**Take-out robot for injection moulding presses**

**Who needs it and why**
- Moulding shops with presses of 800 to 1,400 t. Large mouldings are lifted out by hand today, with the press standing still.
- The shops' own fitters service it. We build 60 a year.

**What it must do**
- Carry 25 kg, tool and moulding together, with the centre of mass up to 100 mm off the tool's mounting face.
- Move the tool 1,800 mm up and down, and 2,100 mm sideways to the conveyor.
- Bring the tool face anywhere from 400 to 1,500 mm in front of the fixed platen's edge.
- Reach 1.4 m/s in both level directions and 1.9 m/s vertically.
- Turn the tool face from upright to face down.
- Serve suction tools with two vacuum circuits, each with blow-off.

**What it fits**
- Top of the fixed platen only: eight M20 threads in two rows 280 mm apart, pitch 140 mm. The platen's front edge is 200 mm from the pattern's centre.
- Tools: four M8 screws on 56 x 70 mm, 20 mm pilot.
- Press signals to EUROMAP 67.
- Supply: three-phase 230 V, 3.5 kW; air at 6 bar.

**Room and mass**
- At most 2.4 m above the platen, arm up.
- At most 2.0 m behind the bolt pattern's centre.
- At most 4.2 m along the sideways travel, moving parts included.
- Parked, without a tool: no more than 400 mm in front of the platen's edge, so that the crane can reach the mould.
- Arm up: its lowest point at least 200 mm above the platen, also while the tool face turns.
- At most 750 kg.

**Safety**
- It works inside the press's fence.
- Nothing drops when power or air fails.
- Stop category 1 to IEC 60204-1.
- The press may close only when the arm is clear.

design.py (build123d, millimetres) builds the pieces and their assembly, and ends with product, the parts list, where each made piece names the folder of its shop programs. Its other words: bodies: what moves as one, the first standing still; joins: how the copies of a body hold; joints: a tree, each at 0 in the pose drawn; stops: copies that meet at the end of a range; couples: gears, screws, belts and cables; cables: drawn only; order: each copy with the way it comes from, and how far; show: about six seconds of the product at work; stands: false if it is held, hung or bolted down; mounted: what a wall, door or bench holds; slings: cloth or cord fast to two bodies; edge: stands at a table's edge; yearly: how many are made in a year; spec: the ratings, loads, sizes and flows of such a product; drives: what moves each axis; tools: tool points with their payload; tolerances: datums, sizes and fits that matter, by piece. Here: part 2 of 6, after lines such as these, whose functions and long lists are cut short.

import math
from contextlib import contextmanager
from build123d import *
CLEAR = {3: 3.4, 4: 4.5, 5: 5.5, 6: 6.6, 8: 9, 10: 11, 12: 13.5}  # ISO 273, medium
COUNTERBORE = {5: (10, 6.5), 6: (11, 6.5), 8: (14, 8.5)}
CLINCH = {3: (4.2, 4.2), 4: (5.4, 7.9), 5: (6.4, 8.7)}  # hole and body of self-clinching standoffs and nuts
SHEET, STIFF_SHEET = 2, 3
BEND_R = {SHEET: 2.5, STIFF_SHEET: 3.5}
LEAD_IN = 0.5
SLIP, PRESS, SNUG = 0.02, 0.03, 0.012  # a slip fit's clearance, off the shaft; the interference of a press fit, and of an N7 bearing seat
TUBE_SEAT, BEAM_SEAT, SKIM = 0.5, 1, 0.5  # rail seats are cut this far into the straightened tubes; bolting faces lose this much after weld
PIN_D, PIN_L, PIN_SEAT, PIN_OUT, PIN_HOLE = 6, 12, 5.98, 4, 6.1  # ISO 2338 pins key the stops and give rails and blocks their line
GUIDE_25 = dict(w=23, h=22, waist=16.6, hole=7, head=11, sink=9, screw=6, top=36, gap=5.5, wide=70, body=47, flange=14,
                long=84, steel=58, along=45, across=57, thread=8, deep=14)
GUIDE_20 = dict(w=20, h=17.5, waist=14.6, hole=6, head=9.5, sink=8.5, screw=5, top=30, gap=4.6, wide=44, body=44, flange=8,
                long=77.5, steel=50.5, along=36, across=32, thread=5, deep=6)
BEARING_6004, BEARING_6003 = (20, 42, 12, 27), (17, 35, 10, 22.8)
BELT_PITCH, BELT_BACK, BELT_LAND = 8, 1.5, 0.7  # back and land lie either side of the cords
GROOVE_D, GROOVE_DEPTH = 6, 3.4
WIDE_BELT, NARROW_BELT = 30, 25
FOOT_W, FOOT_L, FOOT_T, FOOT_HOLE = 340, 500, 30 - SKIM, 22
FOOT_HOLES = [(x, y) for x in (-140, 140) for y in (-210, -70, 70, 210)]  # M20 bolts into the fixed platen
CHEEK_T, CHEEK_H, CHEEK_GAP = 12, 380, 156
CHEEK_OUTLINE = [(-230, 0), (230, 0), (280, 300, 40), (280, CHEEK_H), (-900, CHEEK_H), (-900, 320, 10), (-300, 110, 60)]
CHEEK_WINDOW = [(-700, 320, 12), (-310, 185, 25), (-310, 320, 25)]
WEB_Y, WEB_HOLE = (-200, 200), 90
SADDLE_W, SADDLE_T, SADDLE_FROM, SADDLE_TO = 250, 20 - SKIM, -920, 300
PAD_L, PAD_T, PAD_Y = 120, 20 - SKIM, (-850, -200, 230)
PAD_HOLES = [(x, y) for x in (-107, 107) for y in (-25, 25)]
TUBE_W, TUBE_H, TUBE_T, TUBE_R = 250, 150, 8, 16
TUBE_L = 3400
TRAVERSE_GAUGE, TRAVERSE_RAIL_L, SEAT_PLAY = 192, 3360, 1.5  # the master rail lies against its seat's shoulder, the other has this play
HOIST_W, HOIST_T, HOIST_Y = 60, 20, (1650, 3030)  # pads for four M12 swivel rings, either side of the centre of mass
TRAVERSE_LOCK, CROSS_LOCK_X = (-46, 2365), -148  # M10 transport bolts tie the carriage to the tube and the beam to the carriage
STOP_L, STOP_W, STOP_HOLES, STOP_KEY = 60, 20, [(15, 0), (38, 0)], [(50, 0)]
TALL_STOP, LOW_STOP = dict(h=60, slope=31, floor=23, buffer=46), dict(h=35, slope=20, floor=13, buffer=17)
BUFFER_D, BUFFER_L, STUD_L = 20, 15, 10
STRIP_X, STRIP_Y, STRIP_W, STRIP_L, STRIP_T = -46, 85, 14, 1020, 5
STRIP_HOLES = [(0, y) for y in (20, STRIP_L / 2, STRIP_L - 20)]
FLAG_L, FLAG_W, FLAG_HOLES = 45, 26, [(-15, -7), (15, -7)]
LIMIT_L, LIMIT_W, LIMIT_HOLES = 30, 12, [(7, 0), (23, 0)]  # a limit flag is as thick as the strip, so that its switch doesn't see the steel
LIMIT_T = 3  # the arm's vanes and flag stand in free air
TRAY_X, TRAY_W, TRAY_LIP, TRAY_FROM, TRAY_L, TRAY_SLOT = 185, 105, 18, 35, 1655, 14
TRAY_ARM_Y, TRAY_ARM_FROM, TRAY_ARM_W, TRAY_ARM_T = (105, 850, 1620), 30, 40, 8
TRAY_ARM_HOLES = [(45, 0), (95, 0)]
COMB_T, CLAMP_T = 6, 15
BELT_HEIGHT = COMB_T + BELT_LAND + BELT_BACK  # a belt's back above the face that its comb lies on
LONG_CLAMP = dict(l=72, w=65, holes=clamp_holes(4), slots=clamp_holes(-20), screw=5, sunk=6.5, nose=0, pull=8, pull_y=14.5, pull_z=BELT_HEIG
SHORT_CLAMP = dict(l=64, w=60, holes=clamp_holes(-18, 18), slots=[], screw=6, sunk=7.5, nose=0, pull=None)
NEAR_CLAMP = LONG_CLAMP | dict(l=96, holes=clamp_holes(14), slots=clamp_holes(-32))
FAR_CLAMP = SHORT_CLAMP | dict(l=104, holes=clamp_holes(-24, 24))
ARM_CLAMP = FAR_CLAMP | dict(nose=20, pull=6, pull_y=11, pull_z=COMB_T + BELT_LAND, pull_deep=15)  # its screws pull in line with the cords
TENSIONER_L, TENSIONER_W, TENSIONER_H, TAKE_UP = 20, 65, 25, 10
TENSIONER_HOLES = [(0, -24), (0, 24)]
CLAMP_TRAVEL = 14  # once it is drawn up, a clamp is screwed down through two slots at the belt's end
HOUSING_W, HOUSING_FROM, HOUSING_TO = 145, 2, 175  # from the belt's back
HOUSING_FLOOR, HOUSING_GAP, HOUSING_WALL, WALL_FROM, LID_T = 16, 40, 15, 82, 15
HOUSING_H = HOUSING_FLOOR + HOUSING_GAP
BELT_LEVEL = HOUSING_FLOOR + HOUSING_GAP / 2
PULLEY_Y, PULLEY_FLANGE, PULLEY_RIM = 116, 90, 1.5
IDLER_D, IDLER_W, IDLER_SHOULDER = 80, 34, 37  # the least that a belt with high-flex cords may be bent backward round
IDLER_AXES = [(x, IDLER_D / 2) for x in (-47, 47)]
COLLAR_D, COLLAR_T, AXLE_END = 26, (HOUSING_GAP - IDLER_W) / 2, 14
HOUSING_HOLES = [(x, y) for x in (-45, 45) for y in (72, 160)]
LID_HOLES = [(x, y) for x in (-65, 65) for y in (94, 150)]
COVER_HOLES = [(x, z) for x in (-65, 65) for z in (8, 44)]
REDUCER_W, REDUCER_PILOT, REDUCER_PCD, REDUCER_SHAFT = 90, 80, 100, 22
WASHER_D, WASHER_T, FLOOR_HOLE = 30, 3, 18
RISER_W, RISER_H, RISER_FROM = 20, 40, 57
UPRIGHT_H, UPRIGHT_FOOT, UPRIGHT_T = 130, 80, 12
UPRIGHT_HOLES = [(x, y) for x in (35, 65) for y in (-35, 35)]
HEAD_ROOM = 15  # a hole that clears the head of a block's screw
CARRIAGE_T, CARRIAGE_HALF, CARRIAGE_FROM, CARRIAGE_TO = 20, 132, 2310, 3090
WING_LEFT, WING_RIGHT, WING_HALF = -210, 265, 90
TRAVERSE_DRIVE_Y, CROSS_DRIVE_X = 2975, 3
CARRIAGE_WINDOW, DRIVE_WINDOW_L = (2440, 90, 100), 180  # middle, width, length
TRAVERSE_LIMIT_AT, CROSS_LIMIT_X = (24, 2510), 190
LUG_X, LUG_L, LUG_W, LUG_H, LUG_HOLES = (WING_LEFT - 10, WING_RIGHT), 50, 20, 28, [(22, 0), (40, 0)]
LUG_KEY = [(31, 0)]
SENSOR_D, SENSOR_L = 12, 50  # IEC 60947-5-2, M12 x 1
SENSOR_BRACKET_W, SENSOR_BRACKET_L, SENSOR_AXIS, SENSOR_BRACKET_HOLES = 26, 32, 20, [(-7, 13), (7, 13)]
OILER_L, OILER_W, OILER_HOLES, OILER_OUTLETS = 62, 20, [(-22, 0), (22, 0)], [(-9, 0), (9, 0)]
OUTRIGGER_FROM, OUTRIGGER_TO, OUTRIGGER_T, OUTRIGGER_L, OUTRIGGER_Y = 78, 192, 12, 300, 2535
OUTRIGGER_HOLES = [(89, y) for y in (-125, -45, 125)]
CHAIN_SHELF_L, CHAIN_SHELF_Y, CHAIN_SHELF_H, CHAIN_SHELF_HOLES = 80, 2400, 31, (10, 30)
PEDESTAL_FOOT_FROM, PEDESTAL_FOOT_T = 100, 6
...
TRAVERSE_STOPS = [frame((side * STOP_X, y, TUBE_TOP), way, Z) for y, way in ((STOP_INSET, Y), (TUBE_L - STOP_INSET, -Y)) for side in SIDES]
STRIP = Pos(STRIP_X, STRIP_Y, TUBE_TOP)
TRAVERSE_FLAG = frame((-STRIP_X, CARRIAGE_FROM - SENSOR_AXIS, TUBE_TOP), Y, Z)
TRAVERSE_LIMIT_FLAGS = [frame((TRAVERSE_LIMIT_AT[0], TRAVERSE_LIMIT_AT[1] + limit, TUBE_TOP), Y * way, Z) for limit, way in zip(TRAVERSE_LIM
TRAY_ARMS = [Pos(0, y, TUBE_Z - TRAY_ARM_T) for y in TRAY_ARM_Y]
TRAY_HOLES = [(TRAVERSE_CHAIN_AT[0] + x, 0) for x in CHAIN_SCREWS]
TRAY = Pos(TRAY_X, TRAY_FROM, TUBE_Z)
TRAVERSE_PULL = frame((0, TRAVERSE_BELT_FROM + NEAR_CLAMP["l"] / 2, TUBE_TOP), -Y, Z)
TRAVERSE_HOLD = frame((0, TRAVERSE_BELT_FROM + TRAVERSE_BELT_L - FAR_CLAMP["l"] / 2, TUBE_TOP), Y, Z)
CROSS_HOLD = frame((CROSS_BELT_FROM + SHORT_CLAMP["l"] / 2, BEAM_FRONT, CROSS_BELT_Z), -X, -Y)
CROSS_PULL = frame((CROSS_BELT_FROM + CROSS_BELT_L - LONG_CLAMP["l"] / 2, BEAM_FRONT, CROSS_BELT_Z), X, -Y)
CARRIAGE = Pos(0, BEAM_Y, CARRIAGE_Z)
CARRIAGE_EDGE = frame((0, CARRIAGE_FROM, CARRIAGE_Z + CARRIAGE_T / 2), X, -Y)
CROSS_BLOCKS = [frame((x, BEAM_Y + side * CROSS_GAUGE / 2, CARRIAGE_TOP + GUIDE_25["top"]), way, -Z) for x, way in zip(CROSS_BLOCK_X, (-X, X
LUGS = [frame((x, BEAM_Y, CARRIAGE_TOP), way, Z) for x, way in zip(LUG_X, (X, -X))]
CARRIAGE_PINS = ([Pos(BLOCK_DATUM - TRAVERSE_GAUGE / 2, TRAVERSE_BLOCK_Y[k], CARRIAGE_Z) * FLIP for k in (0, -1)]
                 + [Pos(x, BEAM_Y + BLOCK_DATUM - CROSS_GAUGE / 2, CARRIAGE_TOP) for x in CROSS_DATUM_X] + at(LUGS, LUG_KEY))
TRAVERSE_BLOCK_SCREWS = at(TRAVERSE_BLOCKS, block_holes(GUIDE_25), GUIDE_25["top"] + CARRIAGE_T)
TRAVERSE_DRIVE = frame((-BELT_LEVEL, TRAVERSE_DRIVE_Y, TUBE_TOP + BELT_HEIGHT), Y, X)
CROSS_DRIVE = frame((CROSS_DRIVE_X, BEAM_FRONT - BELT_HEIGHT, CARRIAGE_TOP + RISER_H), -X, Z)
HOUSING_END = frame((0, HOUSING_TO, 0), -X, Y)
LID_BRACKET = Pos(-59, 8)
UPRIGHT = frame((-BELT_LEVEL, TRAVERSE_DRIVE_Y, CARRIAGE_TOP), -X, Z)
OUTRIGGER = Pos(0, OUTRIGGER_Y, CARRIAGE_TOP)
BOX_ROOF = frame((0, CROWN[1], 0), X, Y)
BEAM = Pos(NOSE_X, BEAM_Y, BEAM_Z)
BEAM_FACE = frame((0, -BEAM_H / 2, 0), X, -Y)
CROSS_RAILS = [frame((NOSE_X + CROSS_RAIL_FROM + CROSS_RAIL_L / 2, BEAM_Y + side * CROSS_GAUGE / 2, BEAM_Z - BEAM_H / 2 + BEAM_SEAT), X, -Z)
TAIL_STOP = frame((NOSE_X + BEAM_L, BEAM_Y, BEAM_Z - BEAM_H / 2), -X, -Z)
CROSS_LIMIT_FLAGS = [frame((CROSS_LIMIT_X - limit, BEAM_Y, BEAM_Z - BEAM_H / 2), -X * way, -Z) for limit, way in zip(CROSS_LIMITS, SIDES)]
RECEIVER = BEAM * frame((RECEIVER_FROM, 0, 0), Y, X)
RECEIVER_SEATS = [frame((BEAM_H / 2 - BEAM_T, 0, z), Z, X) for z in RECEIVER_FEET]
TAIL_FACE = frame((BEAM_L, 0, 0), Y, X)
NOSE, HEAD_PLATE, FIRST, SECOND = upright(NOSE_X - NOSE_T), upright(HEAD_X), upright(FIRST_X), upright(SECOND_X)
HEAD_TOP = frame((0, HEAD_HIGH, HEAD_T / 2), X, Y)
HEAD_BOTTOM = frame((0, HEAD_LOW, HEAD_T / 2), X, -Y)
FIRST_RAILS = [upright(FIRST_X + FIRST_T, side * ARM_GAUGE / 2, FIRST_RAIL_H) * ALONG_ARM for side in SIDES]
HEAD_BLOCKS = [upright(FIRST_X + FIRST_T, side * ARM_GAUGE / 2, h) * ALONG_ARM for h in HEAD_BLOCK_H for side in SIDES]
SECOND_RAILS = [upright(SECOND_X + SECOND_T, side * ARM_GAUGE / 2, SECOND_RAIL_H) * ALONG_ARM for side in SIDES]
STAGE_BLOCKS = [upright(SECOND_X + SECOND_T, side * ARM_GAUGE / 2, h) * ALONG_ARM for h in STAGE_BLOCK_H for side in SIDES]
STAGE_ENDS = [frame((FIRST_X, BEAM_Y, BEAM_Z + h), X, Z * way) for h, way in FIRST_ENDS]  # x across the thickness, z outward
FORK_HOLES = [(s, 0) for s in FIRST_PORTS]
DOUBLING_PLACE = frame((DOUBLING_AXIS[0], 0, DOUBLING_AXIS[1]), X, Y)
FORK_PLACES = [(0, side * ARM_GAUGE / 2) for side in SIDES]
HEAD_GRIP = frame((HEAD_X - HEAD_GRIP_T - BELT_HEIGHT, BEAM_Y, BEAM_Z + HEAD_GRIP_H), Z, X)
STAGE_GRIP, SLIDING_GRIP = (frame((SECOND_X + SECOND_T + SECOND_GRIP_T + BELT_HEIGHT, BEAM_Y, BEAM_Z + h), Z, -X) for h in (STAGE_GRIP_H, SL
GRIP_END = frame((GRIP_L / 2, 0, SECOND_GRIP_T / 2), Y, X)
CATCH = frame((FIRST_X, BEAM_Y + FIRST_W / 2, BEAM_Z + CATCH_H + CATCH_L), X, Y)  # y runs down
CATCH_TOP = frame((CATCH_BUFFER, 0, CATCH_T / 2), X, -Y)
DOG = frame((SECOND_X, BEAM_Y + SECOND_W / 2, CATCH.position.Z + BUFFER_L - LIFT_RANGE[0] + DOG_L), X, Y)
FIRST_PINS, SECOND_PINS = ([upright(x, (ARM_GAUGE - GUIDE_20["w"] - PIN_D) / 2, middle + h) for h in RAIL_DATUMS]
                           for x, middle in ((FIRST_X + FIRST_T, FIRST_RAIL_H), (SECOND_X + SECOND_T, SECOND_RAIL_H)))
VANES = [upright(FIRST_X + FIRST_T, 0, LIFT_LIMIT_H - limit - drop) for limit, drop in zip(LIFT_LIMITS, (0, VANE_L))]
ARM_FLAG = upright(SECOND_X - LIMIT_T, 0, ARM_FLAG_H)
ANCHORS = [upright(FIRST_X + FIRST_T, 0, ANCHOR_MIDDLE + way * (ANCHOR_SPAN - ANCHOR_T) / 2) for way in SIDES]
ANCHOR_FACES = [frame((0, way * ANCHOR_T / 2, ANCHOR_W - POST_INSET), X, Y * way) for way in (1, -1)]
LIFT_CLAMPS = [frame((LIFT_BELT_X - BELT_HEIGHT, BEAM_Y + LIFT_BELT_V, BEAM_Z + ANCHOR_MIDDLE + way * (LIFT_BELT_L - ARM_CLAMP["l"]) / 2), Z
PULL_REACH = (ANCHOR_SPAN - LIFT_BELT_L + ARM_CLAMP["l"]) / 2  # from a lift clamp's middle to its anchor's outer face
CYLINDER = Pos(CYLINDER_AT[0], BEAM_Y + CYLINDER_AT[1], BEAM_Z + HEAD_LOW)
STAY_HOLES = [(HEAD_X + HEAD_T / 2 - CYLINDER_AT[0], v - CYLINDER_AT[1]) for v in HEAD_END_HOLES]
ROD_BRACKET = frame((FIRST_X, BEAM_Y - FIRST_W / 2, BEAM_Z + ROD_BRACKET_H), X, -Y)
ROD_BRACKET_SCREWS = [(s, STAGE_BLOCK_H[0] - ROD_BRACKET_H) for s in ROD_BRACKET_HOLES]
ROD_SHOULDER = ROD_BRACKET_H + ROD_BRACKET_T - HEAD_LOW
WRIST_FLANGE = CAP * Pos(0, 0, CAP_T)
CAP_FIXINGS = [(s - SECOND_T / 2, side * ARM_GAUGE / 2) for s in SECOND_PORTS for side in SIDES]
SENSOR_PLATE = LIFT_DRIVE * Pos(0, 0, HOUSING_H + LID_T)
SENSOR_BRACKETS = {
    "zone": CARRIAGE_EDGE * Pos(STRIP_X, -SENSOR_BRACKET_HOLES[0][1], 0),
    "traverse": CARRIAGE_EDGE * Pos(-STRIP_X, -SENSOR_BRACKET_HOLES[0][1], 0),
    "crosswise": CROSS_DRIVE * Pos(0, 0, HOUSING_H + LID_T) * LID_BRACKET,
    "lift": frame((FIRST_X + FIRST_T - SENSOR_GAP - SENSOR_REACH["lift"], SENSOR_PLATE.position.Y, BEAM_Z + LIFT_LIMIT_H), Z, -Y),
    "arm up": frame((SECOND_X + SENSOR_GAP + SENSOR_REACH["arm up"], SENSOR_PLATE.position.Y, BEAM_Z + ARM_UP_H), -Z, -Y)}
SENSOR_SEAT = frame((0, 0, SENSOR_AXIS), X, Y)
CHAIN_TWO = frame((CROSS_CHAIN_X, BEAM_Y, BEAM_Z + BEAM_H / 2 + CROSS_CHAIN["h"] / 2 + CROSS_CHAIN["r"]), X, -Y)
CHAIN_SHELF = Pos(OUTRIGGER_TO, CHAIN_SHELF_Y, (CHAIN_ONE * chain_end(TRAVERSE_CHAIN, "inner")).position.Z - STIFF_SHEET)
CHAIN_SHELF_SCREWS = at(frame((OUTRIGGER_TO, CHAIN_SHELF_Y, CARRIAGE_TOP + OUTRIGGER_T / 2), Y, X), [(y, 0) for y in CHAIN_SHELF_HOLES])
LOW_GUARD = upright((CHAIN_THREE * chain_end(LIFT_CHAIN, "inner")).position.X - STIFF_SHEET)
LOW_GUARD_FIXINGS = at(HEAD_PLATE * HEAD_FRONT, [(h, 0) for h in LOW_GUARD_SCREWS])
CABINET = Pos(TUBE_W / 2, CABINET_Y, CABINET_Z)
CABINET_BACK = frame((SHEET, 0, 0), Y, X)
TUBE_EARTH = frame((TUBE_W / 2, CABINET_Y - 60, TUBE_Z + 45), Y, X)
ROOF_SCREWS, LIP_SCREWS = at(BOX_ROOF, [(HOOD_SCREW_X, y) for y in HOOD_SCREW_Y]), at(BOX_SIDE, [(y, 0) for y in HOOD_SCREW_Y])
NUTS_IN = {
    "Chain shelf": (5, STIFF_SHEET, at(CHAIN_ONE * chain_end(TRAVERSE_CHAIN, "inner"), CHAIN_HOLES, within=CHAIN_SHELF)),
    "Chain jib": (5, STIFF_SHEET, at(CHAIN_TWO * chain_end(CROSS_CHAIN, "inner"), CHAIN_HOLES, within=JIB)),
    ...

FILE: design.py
# The openings that lines pass, each lined with an edge strip: length, width, corner radius, the wall's thickness, the place on its piece
OPENINGS = {
    "Cabinet exit": (58, 26, 13, SHEET, Pos(*CABINET_EXIT, SHEET)),
    "Outer leg": (124, 100, 10, SHEET, on_leg(LEG_RIGHT, KNEE, LEG_SLOT_HEIGHTS[0])),
    "Inner leg": (80, 100, 10, SHEET, on_leg(LEG_LEFT, (BOX_THROAT, BOX_FLOOR), LEG_SLOT_HEIGHTS[1]) * Pos(0, 0, SHEET)),
    "Box exit": (96, 20, 10, SHEET, Pos(*BOX_EXIT, SHEET)),
    "Beam inlet": (60, 90, 10, BEAM_T, Pos(INLET_X, 0, BEAM_H / 2)),
    "Nose hole": (45, 45, 22.5, BEAM_T, BEAM_FACE * Pos(*NOSE_HOLE)),
    "Motor hole": (32, 32, 16, BEAM_T, BEAM_FACE * Pos(*MOTOR_HOLE, -BEAM_H) * FLIP)}


def opening(name, margin=0):
    length, width, radius, *_ = OPENINGS[name]
    x, y = length / 2 + margin, width / 2 + margin
    return Face(Wire.make_circle(x)) if length == width == 2 * radius else outline(rectangle(-x, x, -y, y, radius + margin))


def cut_opening(name):
    *_, thickness, place = OPENINGS[name]
    extrude(place * opening(name), -thickness, mode=Mode.SUBTRACT)


def clinch_holes(name):
    size, thickness, places = NUTS_IN[name]
    drill(places, CLINCH[size][0], thickness)


# ================================================================ base and traverse beam
def make_base_foot():
    with BuildPart() as part:
        extrude(outline(rectangle(-FOOT_W / 2, FOOT_W / 2, -FOOT_L / 2, FOOT_L / 2, 20)), FOOT_T)
        drill(at(HERE, FOOT_HOLES, FOOT_T), FOOT_HOLE, FOOT_T)
    return part.part


def make_base_cheek():
    with BuildPart() as part:
        extrude(outline(CHEEK_OUTLINE), CHEEK_T)
        extrude(outline(CHEEK_WINDOW), CHEEK_T, mode=Mode.SUBTRACT)
    return part.part


def make_base_web():
    with BuildPart() as part:
        slab(-CHEEK_GAP / 2, CHEEK_GAP / 2, 0, CHEEK_H, 0, CHEEK_T)
        drill(at(HERE, [(0, CHEEK_H / 2)], CHEEK_T), WEB_HOLE, CHEEK_T)
    return part.part


def make_base_saddle():
    with BuildPart() as part:
        extrude(outline(rectangle(-SADDLE_W / 2, SADDLE_W / 2, SADDLE_FROM, SADDLE_TO, 10)), SADDLE_T)
        drill(at(PADS, PAD_HOLES, within=SADDLE), CLEAR[12], SADDLE_T)
    return part.part


def make_tube_pad():
    with BuildPart() as part:
        slab(-SADDLE_W / 2, SADDLE_W / 2, -PAD_L / 2, PAD_L / 2, 0, PAD_T)
        drill(at(HERE, PAD_HOLES, PAD_T), 12, PAD_T)
    return part.part


def make_hoist_pad():
    with BuildPart() as part:
        extrude(outline(rectangle(-HOIST_W / 2, HOIST_W / 2, -HOIST_W / 2, HOIST_W / 2, 5)), HOIST_T)
        drill(at(HERE, z=HOIST_T), 12, HOIST_T)
    return part.part


def rail_seats(gauge, width):
    """The two seats, each from and to; the master rail's comes first."""
    shoulder = (gauge - GUIDE_25["w"]) / 2
    return [(-width / 2, -shoulder), (shoulder - SEAT_PLAY, width / 2)]


def make_traverse_tube():
    with BuildPart() as part:
        with BuildSketch(Plane.XZ):
            RectangleRounded(TUBE_W, TUBE_H, TUBE_R)
            RectangleRounded(TUBE_W - 2 * TUBE_T, TUBE_H - 2 * TUBE_T, TUBE_R - TUBE_T, mode=Mode.SUBTRACT)
        extrude(amount=-TUBE_L)
        for x0, x1 in rail_seats(TRAVERSE_GAUGE, TUBE_W):  # ground after welding
            slab(x0, x1, 0, TUBE_L, TUBE_H / 2 - TUBE_SEAT, TUBE_H / 2, Mode.SUBTRACT)
        drill(at(TRAVERSE_RAILS, rail_holes(TRAVERSE_RAIL_L), within=TUBE) + at(TRAVERSE_STOPS, STOP_HOLES, within=TUBE)
              + at(TRAVERSE_PULL * tensioner(NEAR_CLAMP), TENSIONER_HOLES, within=TUBE) + at(TRAVERSE_HOLD, FAR_CLAMP["holes"], within=TUBE)
              + at(TRAY_ARMS, TRAY_ARM_HOLES, TRAY_ARM_T, TUBE, flip=True), 6, TUBE_T)
        drill(at(STRIP, STRIP_HOLES, within=TUBE) + at(TRAVERSE_FLAG, FLAG_HOLES, within=TUBE), 4, TUBE_T)
        drill(at(CABINET * CABINET_BACK, CABINET_HOLES, -SHEET, TUBE), 8, TUBE_T)
        drill(at(TUBE_EARTH, within=TUBE) + at(TRAVERSE_PULL, NEAR_CLAMP["slots"], within=TUBE), 5, TUBE_T)
        drill(at(TRAVERSE_STOPS, STOP_KEY, within=TUBE), PIN_SEAT, TUBE_T)
        drill(at(TRAVERSE_LIMIT_FLAGS, LIMIT_HOLES, within=TUBE), 3, TUBE_T)
        drill(at(HERE, [TRAVERSE_LOCK], TUBE_H / 2), 10, TUBE_T)
    return part.part


def buffer_block(stop):
    high, slope = stop["h"], stop["slope"]
    with BuildPart() as part:
        extrude(outline([(0, 0), (STOP_L, 0), (STOP_L, high), (slope, high), (0, high - slope)], Plane.XZ), STOP_W / 2, both=True)
        counterbore(at(HERE, STOP_HOLES, high), 6, high, high - stop["floor"])
        tap([stop_face(stop)], 6, STUD_L + 2)
        drill(at(HERE, STOP_KEY, flip=True), PIN_HOLE, PIN_OUT + 1)
    return part.part


def make_stop_block():
    return buffer_block(TALL_STOP)


def make_tail_stop():
    return buffer_block(LOW_STOP)


def make_zone_strip():
    with BuildPart() as part:
        slab(-STRIP_W / 2, STRIP_W / 2, 0, STRIP_L, 0, STRIP_T)
        countersink(at(HERE, STRIP_HOLES, STRIP_T), 4, STRIP_T)
    return part.part


def make_home_flag():
    with BuildPart() as part:
        extrude(outline(rectangle(-FLAG_L / 2, FLAG_L / 2, -FLAG_W / 2, FLAG_W / 2, 2)), STRIP_T)
        countersink(at(HERE, FLAG_HOLES, STRIP_T), 4, STRIP_T)
    return part.part


def make_limit_flag():
    with BuildPart() as part:
        extrude(outline(rectangle(0, LIMIT_L, -LIMIT_W / 2, LIMIT_W / 2, 2)), STRIP_T)
        countersink(at(HERE, LIMIT_HOLES, STRIP_T), 3, STRIP_T)
    return part.part


def make_tray_arm():
    with BuildPart() as part:
        slab(TRAY_ARM_FROM, TRAY_X + TRAY_W, -TRAY_ARM_W / 2, TRAY_ARM_W / 2, 0, TRAY_ARM_T)
        drill(at(HERE, TRAY_ARM_HOLES, TRAY_ARM_T), CLEAR[6], TRAY_ARM_T)
        drill(at(HERE, TRAY_HOLES, TRAY_ARM_T), 5, TRAY_ARM_T)
    return part.part


def make_cable_tray():
    with BuildPart() as part:
        extrude(bent([(0, 0), (TRAY_W, 0), (TRAY_W, TRAY_LIP)], SHEET, Plane.XZ), -TRAY_L)
        for place in at(TRAY_ARMS[:2], TRAY_HOLES, TRAY_ARM_T, TRAY):
            extrude(slot(TRAY_SLOT, CLEAR[5], place), SHEET, mode=Mode.SUBTRACT)
        drill(at(TRAY_ARMS[2], TRAY_HOLES, TRAY_ARM_T + SHEET, TRAY), CLEAR[5], SHEET)
    return part.part


# ================================================================ belt clamps
def comb_grooves(clamp):
    return [(k + 0.5) * BELT_PITCH - clamp["l"] / 2 for k in range(clamp["l"] // BELT_PITCH)]


def clamp_slots(clamp, width, z=0):
    return [slot(CLAMP_TRAVEL + width, width, place).face() for place in at(HERE, clamp["slots"], z)]


def comb(clamp, hole):
    """The grooved plate that takes a belt's teeth."""
    with BuildPart() as part:
        Box(clamp["l"], clamp["w"], COMB_T, align=ON)
        with BuildPart(mode=Mode.PRIVATE) as groove:
            half = [(0, -WIDE_BELT / 2 - 1 - GROOVE_D / 2), (GROOVE_D / 2, -WIDE_BELT / 2 - 1 - GROOVE_D / 2, GROOVE_D / 2)]
            revolve(outline(half + [(x, -y, *r) for x, y, *r in half[::-1]]), Axis.Y)
            extrude(slot(WIDE_BELT + 2 + GROOVE_D, GROOVE_D, Rot(0, 0, 90)), GROOVE_D)
        with Locations(*[(x, 0, COMB_T - GROOVE_DEPTH + GROOVE_D / 2) for x in comb_grooves(clamp)]):
            add(groove.part, mode=Mode.SUBTRACT)
        drill(at(HERE, clamp["holes"], COMB_T), hole, COMB_T)
        if clamp["slots"]:
            extrude(clamp_slots(clamp, CLEAR[clamp["screw"]]), COMB_T, mode=Mode.SUBTRACT)
    return part.part


def make_long_comb():
    return comb(LONG_CLAMP, LONG_CLAMP["screw"])


def make_near_comb():
    return comb(NEAR_CLAMP, NEAR_CLAMP["screw"])


def make_arm_comb():
    return comb(ARM_CLAMP, ARM_CLAMP["screw"])


def make_far_comb():
    return comb(FAR_CLAMP, CLEAR[6])


def make_short_comb():
    return comb(SHORT_CLAMP, CLEAR[6])


def pull_holes(clamp, x):
    return at(frame((x, 0, clamp["pull_z"]), Y, X), [(side * clamp["pull_y"], 0) for side in SIDES])


def clamp_plate(clamp):
    """The plate that presses a belt into its comb; any tension screws go into its end."""
    half, side, top = clamp["l"] / 2, clamp["w"] / 2, BELT_HEIGHT + CLAMP_T
    with BuildPart() as part:
        slab(-half, half, -side, side, BELT_HEIGHT, top)
        if clamp["nose"]:
            slab(half, half + clamp["nose"], -side, side, 0, top)
        counterbore(at(HERE, clamp["holes"], top), clamp["screw"], CLAMP_T, clamp["sunk"])
        if clamp["slots"]:
            extrude(clamp_slots(clamp, CLEAR[clamp["screw"]], top), -CLAMP_T, mode=Mode.SUBTRACT)
            extrude(clamp_slots(clamp, COUNTERBORE[clamp["screw"]][0], top), -clamp["sunk"], mode=Mode.SUBTRACT)
        if clamp["pull"]:
            tap(pull_holes(clamp, half + clamp["nose"]), clamp["pull"], clamp["pull_deep"])
    return part.part


def make_long_clamp():
    return clamp_plate(LONG_CLAMP)


def make_short_clamp():
    return clamp_plate(SHORT_CLAMP)


def make_near_clamp():
    return clamp_plate(NEAR_CLAMP)


def make_far_clamp():
    return clamp_plate(FAR_CLAMP)


def make_lift_clamp():
    return clamp_plate(ARM_CLAMP)


def make_tension_block():
    with BuildPart() as part:
        Box(TENSIONER_L, TENSIONER_W, TENSIONER_H, align=ON)
        drill(at(HERE, TENSIONER_HOLES, TENSIONER_H), CLEAR[6], TENSIONER_H)
        drill(pull_holes(LONG_CLAMP, TENSIONER_L / 2), CLEAR[8], TENSIONER_L)
    return part.part


# ================================================================ servo drive: x along the belt, y off its back, z along the pulley's axis
def make_drive_housing():
    with BuildPart() as part:
        slab(-HOUSING_W / 2, HOUSING_W / 2, HOUSING_FROM, HOUSING_TO, 0, HOUSING_FLOOR)
        for x in (-HOUSING_W / 2, HOUSING_W / 2 - HOUSING_WALL):
            slab(x, x + HOUSING_WALL, WALL_FROM, HOUSING_TO, HOUSING_FLOOR, HOUSING_H)
        drill(at(HERE, IDLER_AXES, HOUSING_FLOOR), BEARING_6004[0], HOUSING_FLOOR)
        lead_in(at(HERE, IDLER_AXES, HOUSING_FLOOR), BEARING_6004[0])
        counterbore(at(HERE, HOUSING_HOLES, HOUSING_FLOOR), 8, HOUSING_FLOOR)
        drill(at(HERE, [(0, PULLEY_Y)], HOUSING_FLOOR), FLOOR_HOLE, HOUSING_FLOOR)  # room for the pulley's screw
        tap(at(HERE, LID_HOLES, HOUSING_H), 6, 14)
        tap(at(HOUSING_END, COVER_HOLES), 4, 10)
    return part.part


def make_drive_lid():
    with BuildPart() as part:
        slab(-HOUSING_W / 2, HOUSING_W / 2, HOUSING_FROM, HOUSING_TO, 0, LID_T)
        drill(at(HERE, [(0, PULLEY_Y)], LID_T), REDUCER_PILOT, LID_T)
        lead_in(at(HERE, [(0, PULLEY_Y)], LID_T), REDUCER_PILOT)
        drill(at(HERE, IDLER_AXES, LID_T), BEARING_6004[0], LID_T)
        lead_in(at(HERE, IDLER_AXES, flip=True), BEARING_6004[0])
        counterbore(at(HERE, LID_HOLES, LID_T), 6, LID_T)
        counterbore(at(Pos(0, PULLEY_Y), bolt_circle(REDUCER_PCD), flip=True), 6, LID_T)
        drill(at(LID_BRACKET, SENSOR_BRACKET_HOLES, LID_T), 4, LID_T)
    return part.part


def drive_cover(skirt):
    with BuildPart() as part:
        extrude(outline(rectangle(-HOUSING_W / 2, HOUSING_W / 2, -skirt, HOUSING_H + LID_T, 2)), SHEET)
        drill(at(HERE, COVER_HOLES, SHEET), CLEAR[4], SHEET)
    return part.part


def make_drive_cover():
    return drive_cover(0)


def make_front_cover():
    return drive_cover(RISER_H - 1)


def make_drive_riser():
    with BuildPart() as part:
        slab(-RISER_W / 2, RISER_W / 2, RISER_FROM, HOUSING_TO, 0, RISER_H)
        drill(at(HERE, [(0, y) for _, y in HOUSING_HOLES[:2]], RISER_H), CLEAR[8], RISER_H)
    return part.part


def head_rooms(within, x, y):
    """The traverse block's screw that stands nearest to a point of the carriage, for a piece that lies over its head."""
    return at(min(TRAVERSE_BLOCK_SCREWS, key=lambda screw: math.dist((x, y), tuple(screw.position)[:2])), within=within, flip=True)

def make_drive_upright():
    with BuildPart() as part:
        angle = [(0, 0), (0, UPRIGHT_H), (UPRIGHT_T, UPRIGHT_H), (UPRIGHT_T, UPRIGHT_T), (UPRIGHT_FOOT, UPRIGHT_T), (UPRIGHT_FOOT, 0)]
        extrude(outline(angle, Plane.XZ), HOUSING_W / 2, both=True)
        drill(at(TRAVERSE_DRIVE, HOUSING_HOLES, within=UPRIGHT), 8, UPRIGHT_T)
        drill(at(HERE, UPRIGHT_HOLES, UPRIGHT_T), CLEAR[8], UPRIGHT_T)
        drill(head_rooms(UPRIGHT, -UPRIGHT_FOOT, TRAVERSE_DRIVE_Y), HEAD_ROOM, UPRIGHT_T)
    return part.part


def roller_bore(bearing, width, shoulder):
    """Two bearing seats with a shoulder between them, from z = width down to 0."""
    _, seat, deep, _ = bearing
    low = [(seat + 2 * LEAD_IN, 0), (seat - SNUG, LEAD_IN), (seat - SNUG, deep), (shoulder, deep)]
    return [(d, width - z) for d, z in low] + low[::-1]


def make_idler_roller():
    with BuildPart() as part:
        rim = [(IDLER_D - 2 * LEAD_IN, 0), (IDLER_D, LEAD_IN), (IDLER_D, IDLER_W - LEAD_IN), (IDLER_D - 2 * LEAD_IN, IDLER_W)]
        turned(rim + roller_bore(BEARING_6004, IDLER_W, IDLER_SHOULDER))
    return part.part


def make_idler_axle():
    d, end = BEARING_6004[0] - SLIP, HOUSING_GAP + AXLE_END
    with BuildPart() as part:
        turned([(0, -AXLE_END), (d - 2 * LEAD_IN, -AXLE_END), (d, LEAD_IN - AXLE_END), (d, 0), (COLLAR_D, 0), (COLLAR_D, COLLAR_T),
                (d, COLLAR_T), (d, end - LEAD_IN), (d - 2 * LEAD_IN, end), (0, end)])
    return part.part


def make_idler_ring():
    with BuildPart() as part:
        turned(ring(BEARING_6004[0] + 0.2, COLLAR_D, 0, COLLAR_T))
    return part.part


def make_idler_spacer():
    with BuildPart() as part:
        turned(ring(BEARING_6004[0] + 0.2, COLLAR_D, 0, IDLER_W - 2 * BEARING_6004[2]))
    return part.part


def make_shaft_washer():
    with BuildPart() as part:
        Cylinder(WASHER_D / 2, WASHER_T, align=ON)
        drill(at(HERE, z=WASHER_T), CLEAR[8], WASHER_T)
    return part.part


# ================================================================ carriage
def make_carriage_plate():
    front, rear, half = CARRIAGE_FROM - BEAM_Y, CARRIAGE_TO - BEAM_Y, CARRIAGE_HALF
    corners = [(-half, front, 6), (half, front, 6), (half, -WING_HALF, 15), (WING_RIGHT, -WING_HALF, 6), (WING_RIGHT, WING_HALF, 6), (half, WING_HALF, 15),
               (half, rear, 6), (-half, rear, 6), (-half, WING_HALF, 15), (WING_LEFT, WING_HALF, 6), (WING_LEFT, -WING_HALF, 6), (-half, -WING_HALF, 15)]
    drive, (window, width, length) = TRAVERSE_DRIVE_Y - BEAM_Y, CARRIAGE_WINDOW
    with BuildPart() as part:
        extrude(outline(corners), CARRIAGE_T)
        extrude(outline(rectangle(-BELT_LEVEL - 3, BELT_LEVEL + 2, drive - DRIVE_WINDOW_L / 2, drive + DRIVE_WINDOW_L / 2, 5)), CARRIAGE_T, mode=Mode.SUBTRACT)
        extrude(outline(rectangle(-width / 2, width / 2, window - BEAM_Y - length / 2, window - BEAM_Y + length / 2, 20)), CARRIAGE_T, mode=Mode.SUBTRACT)
        drill(at(TRAVERSE_BLOCKS + CROSS_BLOCKS, block_holes(GUIDE_25), GUIDE_25["top"] + CARRIAGE_T, CARRIAGE), CLEAR[8], CARRIAGE_T)
        drill(at(CROSS_DRIVE, HOUSING_HOLES, -RISER_H, CARRIAGE) + at(UPRIGHT, UPRIGHT_HOLES, within=CARRIAGE)
              + at(OUTRIGGER, OUTRIGGER_HOLES, within=CARRIAGE), 8, CARRIAGE_T)
        drill(at(LUGS, LUG_HOLES, within=CARRIAGE), 6, CARRIAGE_T)
        drill(at(CARRIAGE_PINS, within=CARRIAGE), PIN_SEAT, CARRIAGE_T)
        on_top = Pos(0, -BEAM_Y, CARRIAGE_T)
        drill(at(on_top, [TRAVERSE_LIMIT_AT, (CROSS_LIMIT_X, BEAM_Y)]), SENSOR_D, CARRIAGE_T)  # M12 x 1
        drill(at(on_top, [TRAVERSE_LOCK, (CROSS_LOCK_X, BEAM_Y)]), CLEAR[10], CARRIAGE_T)
        tap(at([SENSOR_BRACKETS["zone"], SENSOR_BRACKETS["traverse"]], SENSOR_BRACKET_HOLES, within=CARRIAGE)
            + at(CARRIAGE_EDGE, OILER_HOLES, within=CARRIAGE), 4, 8)
    return part.part


def make_stop_lug():
    with BuildPart() as part:
        slab(0, LUG_L, -LUG_W / 2, LUG_W / 2, 0, LUG_H)
        counterbore(at(HERE, LUG_HOLES, LUG_H), 6, LUG_H)
        drill(at(HERE, LUG_KEY, flip=True), PIN_HOLE, PIN_OUT + 1)
    return part.part


def make_sensor_bracket():
    with BuildPart() as part:
        extrude(bent([(0, SENSOR_BRACKET_L + 2), (0, 0), (SENSOR_BRACKET_L - 10, 0)], SHEET, Plane.YZ), SENSOR_BRACKET_W / 2, both=True)
        drill(at(HERE, SENSOR_BRACKET_HOLES, SHEET), CLEAR[4], SHEET)
        drill(at(SENSOR_SEAT, z=SHEET), SENSOR_D + 0.5, SHEET)
    return part.part


def make_outrigger():
    with BuildPart() as part:
        extrude(outline(rectangle(OUTRIGGER_FROM, OUTRIGGER_TO, -OUTRIGGER_L / 2, OUTRIGGER_L / 2, 3)), OUTRIGGER_T)
        drill(at(HERE, OUTRIGGER_HOLES, OUTRIGGER_T), CLEAR[8], OUTRIGGER_T)
        drill(at(HERE, PEDESTAL_FOOT_HOLES, OUTRIGGER_T), 6, OUTRIGGER_T)
        drill(head_rooms(OUTRIGGER, OUTRIGGER_TO, OUTRIGGER_Y + OUTRIGGER_L / 2), HEAD_ROOM, OUTRIGGER_T)
        tap(at(CHAIN_SHELF_SCREWS, within=OUTRIGGER), 5, 9)
    return part.part


def make_chain_shelf():
    with BuildPart() as part:
        extrude(bent([(0, CHAIN_SHELF_H), (0, 0), (TRAY_W - 5, 0)], STIFF_SHEET, Plane.XZ), CHAIN_SHELF_L / 2, both=True)
        drill(at(CHAIN_SHELF_SCREWS, z=STIFF_SHEET, within=CHAIN_SHELF), CLEAR[5], STIFF_SHEET)
        clinch_holes("Chain shelf")
    return part.part


# ================================================================ pedestal: x to the right, y up, the depth along -z
BOX_CORNERS = [(BOX_LEFT + BOX_BEVEL, CROWN[1]), (BOX_LEFT, CROWN[1] - BOX_BEVEL), (BOX_LEFT, BOX_FLOOR)]


def pedestal_side():
    outer, inner = BEND_R[SHEET] + SHEET, BEND_R[SHEET]
    return outline([LEG_LEFT, LEG_RIGHT, (*KNEE, outer), (*CROWN, outer), *[(*p, outer) for p in BOX_CORNERS], (BOX_THROAT, BOX_FLOOR, inner)])


def make_pedestal_foot():
    with BuildPart() as part:
        extrude(outline(rectangle(PEDESTAL_FOOT_FROM, OUTRIGGER_TO, -OUTRIGGER_L / 2, OUTRIGGER_L / 2, 3)), PEDESTAL_FOOT_T)
        drill(at(HERE, PEDESTAL_FOOT_HOLES, PEDESTAL_FOOT_T), CLEAR[6], PEDESTAL_FOOT_T)
    return part.part


def make_pedestal_front():
    half = SWITCH_W / 2 + 0.2
    with BuildPart() as part:
        extrude(pedestal_side(), SHEET)
        for k in (0, 1):
            x = SWITCH_X + k * SWITCH_PITCH
            slab(x - half, x + half, SWITCH_Z - half, SWITCH_Z + half, 0, SHEET, Mode.SUBTRACT)
            extrude(knockout((x + 2 * SWITCH_PITCH, SWITCH_Z), outline(SPARE_HALF + [(-a, *rest) for a, *rest in SPARE_HALF[::-1]])), SHEET, mode=Mode.SUBTRACT)
        extrude(knockout(KNOCKOUT, Face(Wire.make_circle(KNOCKOUT_D / 2))), SHEET, mode=Mode.SUBTRACT)
        drill(at(HERE, [REGULATOR], SHEET), SENSOR_D + 0.5, SHEET)
    return part.part


def make_pedestal_rear():
    with BuildPart() as part:
        extrude(pedestal_side(), SHEET)
        cut_opening("Box exit")
        drill(at(Pos(*BOARD_AT), BOARD_HOLES, SHEET), CLINCH[3][0], SHEET)
    return part.part


def leg_line(foot, top):
    """A wall of the leg starts where its inner edge clears the foot plate."""
    way = (Vector(top) - Vector(foot)).normalized()
    return tuple(Vector(foot) + way * (SHEET * way.X / way.Y if foot == LEG_LEFT else 0))[:2]


def make_pedestal_spine():
    with BuildPart() as part:
        extrude(bent([leg_line(LEG_RIGHT, KNEE), KNEE, CROWN, (ROOF_END, CROWN[1])], SHEET, Plane.XY.offset(-SHEET)), 2 * SHEET - PEDESTAL_DEPTH)
        cut_opening("Outer leg")
        clinch_holes("Pedestal spine")
        drill(at(BOX_ROOF, [(BEACON_X, BEACON_DEPTH)]), SENSOR_D + 0.5, SHEET)
    return part.part


def make_pedestal_web():
    with BuildPart() as part:
        line = [(BOX_LEFT, BOX_FLOOR + BOX_LIP), (BOX_LEFT, BOX_FLOOR), (BOX_THROAT, BOX_FLOOR), leg_line(LEG_LEFT, (BOX_THROAT, BOX_FLOOR))]
        extrude(bent(line, SHEET, Plane.XY.offset(-SHEET)), 2 * SHEET - PEDESTAL_DEPTH)
        cut_opening("Inner leg")
        clinch_holes("Pedestal web")
    return part.part


def make_leg_gusset():
    top = LEG_LEFT[0] + (BOX_THROAT - LEG_LEFT[0]) * LEG_GUSSET_H / BOX_FLOOR
    with BuildPart() as part:
        extrude(outline([(PEDESTAL_FOOT_FROM, 0), LEG_LEFT, (top, LEG_GUSSET_H), (top - LEG_GUSSET_TOP, LEG_GUSSET_H, 6)]), STIFF_SHEET)
    return part.part


def make_valve_hood():
    with BuildPart() as part:
        extrude(bent([*BOX_CORNERS[::-1], (HOOD_END, CROWN[1])], SHEET), -PEDESTAL_DEPTH)
        drill(at(ROOF_SCREWS + LIP_SCREWS, z=SHEET), CLEAR[4], SHEET)
    return part.part


def make_chain_jib():
    with BuildPart() as part:
        extrude(bent([(0, JIB_H), (0, 0), (JIB_REACH, 0)], STIFF_SHEET, Plane.YZ.offset(JIB_FROM)), JIB_TO - JIB_FROM)
        taper = [(JIB_FROM + 45, JIB_H), (JIB_TO, JIB_H - 16), (JIB_TO, JIB_H)]
        extrude(outline(taper, Plane.XZ), -STIFF_SHEET, mode=Mode.SUBTRACT)
        for x in (322, 335, 348):  # cable tie slots
            extrude(slot(12, 4, frame((x, 0, 24), Z, Y)), STIFF_SHEET, mode=Mode.SUBTRACT)
        clinch_holes("Chain jib")
    return part.part


def make_jib_gusset():
    with BuildPart() as part:
        extrude(outline([(0, 0), (JIB_GUSSET_L, 0), (JIB_GUSSET_L, -5), (8, -JIB_GUSSET_H), (0, -JIB_GUSSET_H)]), STIFF_SHEET)
    return part.part


def make_io_board():
    with BuildPart() as part:
        Box(BOARD_L, BOARD_W, BOARD_T, align=ON)
        drill(at(HERE, BOARD_HOLES, BOARD_T), 3.2, BOARD_T)
    return part.part


# ================================================================ crosswise beam: x from its nose
def beam_seats():
    """They are milled after welding, and run out at the sides and the tail."""
    return [outline(rectangle(BEAM_SEAT_FROM, BEAM_L + 20, y0, y1, 10), Plane.XY.offset(-BEAM_H / 2)) for y0, y1 in rail_seats(CROSS_GAUGE, BEAM_H + 10)]


def make_crosswise_beam():
    half = BEAM_H / 2
    with BuildPart() as part:
        with BuildSketch(Plane.YZ):
            RectangleRounded(BEAM_H, BEAM_H, BEAM_R)
            RectangleRounded(BEAM_H - 2 * BEAM_T, BEAM_H - 2 * BEAM_T, BEAM_R - BEAM_T, mode=Mode.SUBTRACT)
        extrude(amount=BEAM_L)
        extrude(outline([(BEAM_L - TAIL_BEVEL, half), (BEAM_L, half - TAIL_BEVEL), (BEAM_L, half)], Plane.XZ), half, both=True, mode=Mode.SUBTRACT)
        extrude(beam_seats(), BEAM_SEAT, mode=Mode.SUBTRACT)
        for name in ("Beam inlet", "Nose hole", "Motor hole"):
            cut_opening(name)
        drill(at(CROSS_RAILS, rail_holes(CROSS_RAIL_L), within=BEAM) + at(TAIL_STOP, STOP_HOLES, within=BEAM)
              + at(CROSS_HOLD, SHORT_CLAMP["holes"], within=BEAM) + at(CROSS_PULL * tensioner(LONG_CLAMP), TENSIONER_HOLES, within=BEAM), 6, BEAM_T)
        drill(at(BEAM_FACE, [(x + k * FLAG_PITCH, FLAG_Z) for x in FLAG_ROWS for k in range(6)]), 4, BEAM_T)
        drill(at(CHAIN_TWO * chain_end(CROSS_CHAIN, "outer"), CHAIN_HOLES, within=BEAM) + at(CROSS_PULL, LONG_CLAMP["slots"], within=BEAM), 5, BEAM_T)
        drill(at(TAIL_STOP, STOP_KEY, within=BEAM), PIN_SEAT, BEAM_T)
        drill(at(CROSS_LIMIT_FLAGS, LIMIT_HOLES, within=BEAM), 3, BEAM_T)
        drill([Pos(CROSS_LOCK_X - NOSE_X, 0, -half) * FLIP], 10, BEAM_T)
        drill(at([RECEIVER * seat for seat in RECEIVER_SEATS], z=BEAM_T, within=BEAM), CLEAR[6], BEAM_T)
        tap(at(TAIL_FACE, TAIL_SCREWS), 4, 8)
    return part.part


def make_tail_plate():
    half, inset = BEAM_H / 2, BEAM_T / 2
    with BuildPart() as part:
        line = [(inset - TAIL_BEVEL, half - inset), (0, half - TAIL_BEVEL), (0, inset - half)]
        extrude(bent(line, SHEET, Plane.XZ), half, both=True)
        drill(at(TAIL_FACE, TAIL_SCREWS, SHEET, Pos(BEAM_L, 0)), CLEAR[4], SHEET)
    return part.part


def make_nose_flange():
    """Its notch clears the screws of the head grip."""
    half, (notch, floor) = NOSE_W / 2, NOSE_NOTCH
    side = [(half, NOSE_LOW, 5), (half, NOSE_HIGH, 5), (notch, NOSE_HIGH, 3), (notch, floor, 3)]
    with BuildPart() as part:
        extrude(outline(side + [(-v, h, r) for v, h, r in side[::-1]]), NOSE_T)
        drill(at(HERE, HEAD_HOLES, NOSE_T), CLEAR[10], NOSE_T)
        drill(at(HERE, DOWELS, NOSE_T), DOWEL_SEAT, NOSE_T)
        drill(at(HERE, [(0, NOSE_POST_Z)], NOSE_T), 6, NOSE_T)
    return part.part


def make_nose_gusset():
    deep = -BEAM_H / 2 - NOSE_LOW
    with BuildPart() as part:
        extrude(outline([(0, 0), (GUSSET_L, 0), (GUSSET_L, -4), (6, -deep), (0, -deep)]), GUSSET_T)
    return part.part


def make_lift_pad():
    with BuildPart() as part:
        extrude(outline(rectangle(-LIFT_PAD_H / 2, LIFT_PAD_H / 2, LIFT_PAD_Y - LIFT_PAD_L / 2, LIFT_PAD_Y + LIFT_PAD_L / 2, 5)), LIFT_PAD_T)
        drill(at(HERE, HOUSING_HOLES, LIFT_PAD_T), 8, LIFT_PAD_T)
    return part.part


# ================================================================ arm: x across its width, y up, z toward the beam
def make_head_plate():
    with BuildPart() as part:
        slab(-NOSE_W / 2, NOSE_W / 2, HEAD_LOW, HEAD_HIGH, 0, HEAD_T)
        drill(at(HERE, HEAD_HOLES, HEAD_T), 10, HEAD_T)
        drill(at(HERE, DOWELS, HEAD_T), DOWEL_D, HEAD_T)
        drill(at(HEAD_BLOCKS, block_holes(GUIDE_20), GUIDE_20["top"] + HEAD_T, HEAD_PLATE), CLEAR[5], HEAD_T)
        drill(at(HEAD_GRIP, ARM_CLAMP["holes"], BELT_HEIGHT + HEAD_GRIP_T + HEAD_T, HEAD_PLATE), CLEAR[6], HEAD_T)
        tap(at([HEAD_TOP, HEAD_BOTTOM], [(v, 0) for v in HEAD_END_HOLES]), 6, 15)
        tap(at(LOW_GUARD_FIXINGS, within=HEAD_PLATE), 6, 13)
    return part.part


def first_stage_section():
    """An extrusion with a channel for the doubling belt, and bosses behind both pairs of rails: (across the width, across the thickness)."""
    half, channel, floor, rail = FIRST_W / 2, CHANNEL_W / 2, FIRST_T - CHANNEL_DEEP, ARM_GAUGE / 2
    low, high = FIRST_FRONT_WALL, FIRST_T - FIRST_BACK_WALL
    rim = [(-half, 0, 2), (half, 0, 2), (half, FIRST_T, 2), (channel, FIRST_T, 1), (channel, floor, 1), (-channel, floor, 1), (-channel, FIRST_T, 1), (-half, FIRST_T, 2)]
    cell = [(21, low), (21, high), (7, high), (7, high - RIB), (RIB / 2, high - RIB), (RIB / 2, low + RIB), (7, low + RIB), (7, low)]
    cells = [[(side * rail + way * v, s, 1) for v, s in cell] for side in SIDES for way in SIDES]
    return rim, cells + [rectangle(-channel + 1, channel - 1, RIB, floor - RIB, 2)]


def second_stage_section():
    half, rail = SECOND_W / 2, ARM_GAUGE / 2
    cells = [rectangle(side * (rail + 0.5) - 6.5, side * (rail + 0.5) + 6.5, SECOND_BOSS, SECOND_T - SECOND_BOSS, 2) for side in SIDES]
    width, deep = SIDE_GROOVE
    side = [(half, 0, 2), *[corner for s in SIDE_GROOVES for corner in ((half, s - width / 2), (half - deep, s), (half, s + width / 2))], (half, SECOND_T, 2)]
    return side + [(-v, *rest) for v, *rest in side[::-1]], cells + [rectangle(9 - rail, rail - 9, SECOND_FRONT_WALL, SECOND_T - SECOND_BACK_WALL, 2)]


def extrusion(section, low, length):
    rim, cells = section
    end = Plane.XZ.offset(-low)
    extrude(outline(rim, end), -length)
    extrude([outline(cell, end) for cell in cells], -length, mode=Mode.SUBTRACT)


def make_first_stage():
    with BuildPart() as part:
        extrusion(first_stage_section(), FIRST_LOW, FIRST_L)
        tap(at(FIRST_RAILS, rail_holes(ARM_RAIL_L), within=FIRST), 5, 12.5)
        drill(at(STAGE_BLOCKS, block_holes(GUIDE_20), GUIDE_20["top"], FIRST, flip=True), CLEAR[5], FIRST_FRONT_WALL)
        drill(at(STAGE_BLOCKS, block_holes(GUIDE_20), GUIDE_20["top"] + FIRST_T, FIRST), ACCESS_D, FIRST_BACK_WALL)
        drill(at(ANCHORS, ANCHOR_HOLES, within=FIRST), 8, FIRST_BACK_WALL)
        drill(at(FIRST_PINS, within=FIRST), PIN_SEAT, FIRST_BACK_WALL)
        drill(at(VANES, VANE_HOLES, within=FIRST), 4, FIRST_BACK_WALL)
        tap(at(at(STAGE_ENDS, FORK_PLACES), FORK_HOLES, within=FIRST), 6, PORT_DEEP)
        tap(at(ROD_BRACKET, ROD_BRACKET_SCREWS, within=FIRST) + at(CATCH, CATCH_HOLES, within=FIRST), 5, 13)
    return part.part


def make_second_stage():
    with BuildPart() as part:
        extrusion(second_stage_section(), SECOND_LOW, SECOND_L)
        for h in HOSE_SLOTS:
            extrude(slot(HOSE_SLOT_L, HOSE_SLOT_W, frame((-SECOND_W / 2, h, SECOND_T / 2), Y, X)), 22, mode=Mode.SUBTRACT)
        drill(at(SECOND_RAILS, rail_holes(ARM_RAIL_L), within=SECOND), 5, SECOND_BOSS)
        drill(at(SECOND_PINS, within=SECOND), PIN_SEAT, SECOND_BACK_WALL)
        back = BELT_HEIGHT + SECOND_GRIP_T
        drill(at(STAGE_GRIP, ARM_CLAMP["holes"], back, SECOND, flip=True), CLEAR[6], SECOND_BACK_WALL)
        for place in at(SLIDING_GRIP, ARM_CLAMP["holes"], back, SECOND):
            extrude(slot(CLEAR[6] + GRIP_TRAVEL, CLEAR[6], place), SECOND_BACK_WALL, mode=Mode.SUBTRACT)
        for grip, travel in ((STAGE_GRIP, 0), (SLIDING_GRIP, GRIP_TRAVEL)):  # the screws go in through the front wall
            drill(at(grip, ARM_CLAMP["holes"], back + SECOND_T, SECOND), COUNTERBORE[6][0] + travel, SECOND_FRONT_WALL)
        drill(at(ARM_FLAG, ARM_FLAG_HOLES, LIMIT_T, SECOND, flip=True), 5, SECOND_BOSS)
        tap(at(DOG, DOG_HOLES, within=SECOND), 6, 16)
        drill(at(HERE, TOP_GUARD_SCREWS, flip=True), 6, SECOND_BOSS)
        tap(at(WRIST_FLANGE, CAP_FIXINGS, FLANGE_T, SECOND, flip=True), 6, 15)
    return part.part


def make_pulley_fork():
    """One cheek of the black bracket at each end of the first stage."""
    with BuildPart() as part:
        side = [(FORK_FROM, 0), (FORK_FROM + FORK_W, 0), (FORK_FROM + FORK_W, FORK_H, FORK_R), (FORK_FROM, FORK_H, FORK_R)]
        extrude(outline(side, Plane.XZ), FORK_T / 2, both=True)
        drill(at(DOUBLING_PLACE, z=FORK_T / 2), BEARING_6003[0], FORK_T)
        lead_in(at(DOUBLING_PLACE, z=FORK_T / 2) + at(DOUBLING_PLACE, z=-FORK_T / 2, flip=True), BEARING_6003[0])
        counterbore(at(HERE, FORK_HOLES, FORK_H), 6, FORK_H, FORK_H - FORK_FLOOR)
    return part.part


def make_doubling_axle():
    d, half = BEARING_6003[0] - SLIP, (ARM_GAUGE + FORK_T) / 2 - LEAD_IN
    with BuildPart() as part:
        turned([(0, -half), (d - 2 * LEAD_IN, -half), (d, LEAD_IN - half), (d, half - LEAD_IN), (d - 2 * LEAD_IN, half), (0, half)])
        tap(at(HERE, z=half) + at(HERE, z=-half, flip=True), 8, 15)
    return part.part


def make_doubling_spacer():
    with BuildPart() as part:
        turned(ring(BEARING_6003[0] + 0.5, 22, 0, (ARM_GAUGE - FORK_T - DOUBLING_W) / 2))
    return part.part


def make_pulley_spacer():
    with BuildPart() as part:
        turned(ring(BEARING_6003[0] + 0.5, 22, 0, DOUBLING_W - 2 * BEARING_6003[2]))
    return part.part


def grip_block(thickness):
    Box(GRIP_L, ARM_CLAMP["w"], thickness, align=ON)
    drill(at(HERE, ARM_CLAMP["holes"], thickness), CLEAR[6], thickness)


def make_head_grip():
    with BuildPart() as part:
        grip_block(HEAD_GRIP_T)
    return part.part


def make_stage_grip():
    with BuildPart() as part:
        grip_block(SECOND_GRIP_T)
        tap([GRIP_END], 8, DRAW_DEEP)
    return part.part


def make_sliding_grip():
    with BuildPart() as part:
        grip_block(SECOND_GRIP_T)
        counterbore([GRIP_END], 8, GRIP_L, DRAW_SUNK)
    return part.part

def make_stage_catch():
    with BuildPart() as part:
        slab(CATCH_FROM, CATCH_TO, 0, CATCH_L, 0, CATCH_T)
        counterbore(at(HERE, CATCH_HOLES, CATCH_T), 5, CATCH_T)
        tap([CATCH_TOP], 6, STUD_L + 2)
    return part.part


def make_stage_dog():
    with BuildPart() as part:
        slab(0, DOG_W, 0, DOG_L, 0, DOG_T)
        counterbore(at(HERE, DOG_HOLES, DOG_T), 6, DOG_T, DOG_T - DOG_FLOOR)
    return part.part


def make_sensor_arm():
    with BuildPart() as part:
        extrude(outline(rectangle(*SENSOR_ARM, 5)), SENSOR_ARM_T)
        drill(at(LID_BRACKET, SENSOR_BRACKET_HOLES, SENSOR_ARM_T), CLEAR[4], SENSOR_ARM_T)
        drill(at([SENSOR_BRACKETS["lift"], SENSOR_BRACKETS["arm up"]], SENSOR_BRACKET_HOLES, within=SENSOR_PLATE), 4, SENSOR_ARM_T)
    return part.part


def make_limit_vane():
    with BuildPart() as part:
        extrude(outline(rectangle(VANE_FROM, VANE_TO, 0, VANE_L, 2)), LIMIT_T)
        countersink(at(HERE, VANE_HOLES, LIMIT_T), 4, LIMIT_T)
    return part.part


def make_arm_flag():
    """On the second stage, so that the press hears "arm up" only when the tool itself is up."""
    with BuildPart() as part:
        extrude(outline(rectangle(ARM_FLAG_FROM, VANE_TO, 0, ARM_FLAG_L, 4)), LIMIT_T)
        drill(at(HERE, ARM_FLAG_HOLES, LIMIT_T), CLEAR[5], LIMIT_T)
    return part.part


def make_belt_anchor():
    with BuildPart() as part:
        slab(-FIRST_W / 2, LIFT_BELT_V + ARM_CLAMP["w"] / 2, -ANCHOR_T / 2, ANCHOR_T / 2, 0, ANCHOR_W)
        counterbore(at(HERE, ANCHOR_HOLES, ANCHOR_W), 8, ANCHOR_W)
        drill(ANCHOR_FACES[:1], 6, ANCHOR_T)
        drill(at([LIFT_CLAMPS[0] * hole for hole in pull_holes(ARM_CLAMP, PULL_REACH)], within=ANCHORS[0]), CLEAR[6], ANCHOR_T)
    return part.part


def cylinder_stay():
    """The outline that reaches from an end of the head plate to the balance cylinder."""
    half, right, back = CYLINDER_W / 2 + 5, STAY_HOLES[1][0] + HEAD_T / 2, STAY_HOLES[1][1] + 9
    near = -CYLINDER_AT[1] - FIRST_W / 2 - 2
    return outline([(-half, -half, 3), (right, -half, 3), (right, back, 3), (right - HEAD_T, back, 3), (right - HEAD_T, near, 2), (-half, near, 3)])


def make_cylinder_foot():
    with BuildPart() as part:
        extrude(cylinder_stay(), CYLINDER_FOOT_T)
        drill(at(HERE, z=CYLINDER_FOOT_T), CYLINDER_COLLAR[0] + 0.5, CYLINDER_FOOT_T)
        drill(at(HERE, CYLINDER_HOLES, CYLINDER_FOOT_T), CLEAR[6], CYLINDER_FOOT_T)
        drill(at(HERE, STAY_HOLES, CYLINDER_FOOT_T), CLEAR[6], CYLINDER_FOOT_T)
    return part.part


def make_cylinder_strap():
    half = CYLINDER_W / 2 + 0.3
    with BuildPart() as part:
        extrude(cylinder_stay(), STIFF_SHEET)
        extrude(outline(rectangle(-half, half, -half, half, 3)), STIFF_SHEET, mode=Mode.SUBTRACT)
        drill(at(HERE, STAY_HOLES, STIFF_SHEET), CLEAR[6], STIFF_SHEET)
    return part.part


def make_rod_bracket():
    leg, t = ROD_BRACKET_LEG, ROD_BRACKET_T
    with BuildPart() as part:
        extrude(outline([(0, 0), (ROD_BRACKET_RISE, 0), (ROD_BRACKET_RISE, t), (t, t), (t, leg), (0, leg)], Plane.YZ.offset(FORK_FROM)), ROD_BRACKET_L)
        drill(at(HERE, ROD_BRACKET_SCREWS, t), CLEAR[5], t)
        drill(at(CYLINDER, z=ROD_SHOULDER, within=ROD_BRACKET), CLEAR[10], t)
    return part.part


def guard_holes(first, pitch, count):
    return at(frame((GUARD_V, 0, GUARD_W / 2 + 1), Y, -X), [(first + k * pitch, 0) for k in range(count)])


def make_low_guard():
    with BuildPart() as part:
        back = -NOSE_W / 2
        line = [(GUARD_V, GUARD_W), (GUARD_V, 0), (back - STIFF_SHEET, 0), (back - STIFF_SHEET, HEAD_X - LOW_GUARD.position.X)]
        extrude(bent(line, STIFF_SHEET, Plane.XZ.offset(-LOW_GUARD_FROM)), LOW_GUARD_FROM - LOW_GUARD_TO)
        drill(guard_holes(*LOW_GUARD_HOLES), GUARD_HOLE_D, STIFF_SHEET)
        drill(at(LOW_GUARD_FIXINGS, z=STIFF_SHEET, within=LOW_GUARD), CLEAR[6], STIFF_SHEET)
        clinch_holes("Low guard")
    return part.part
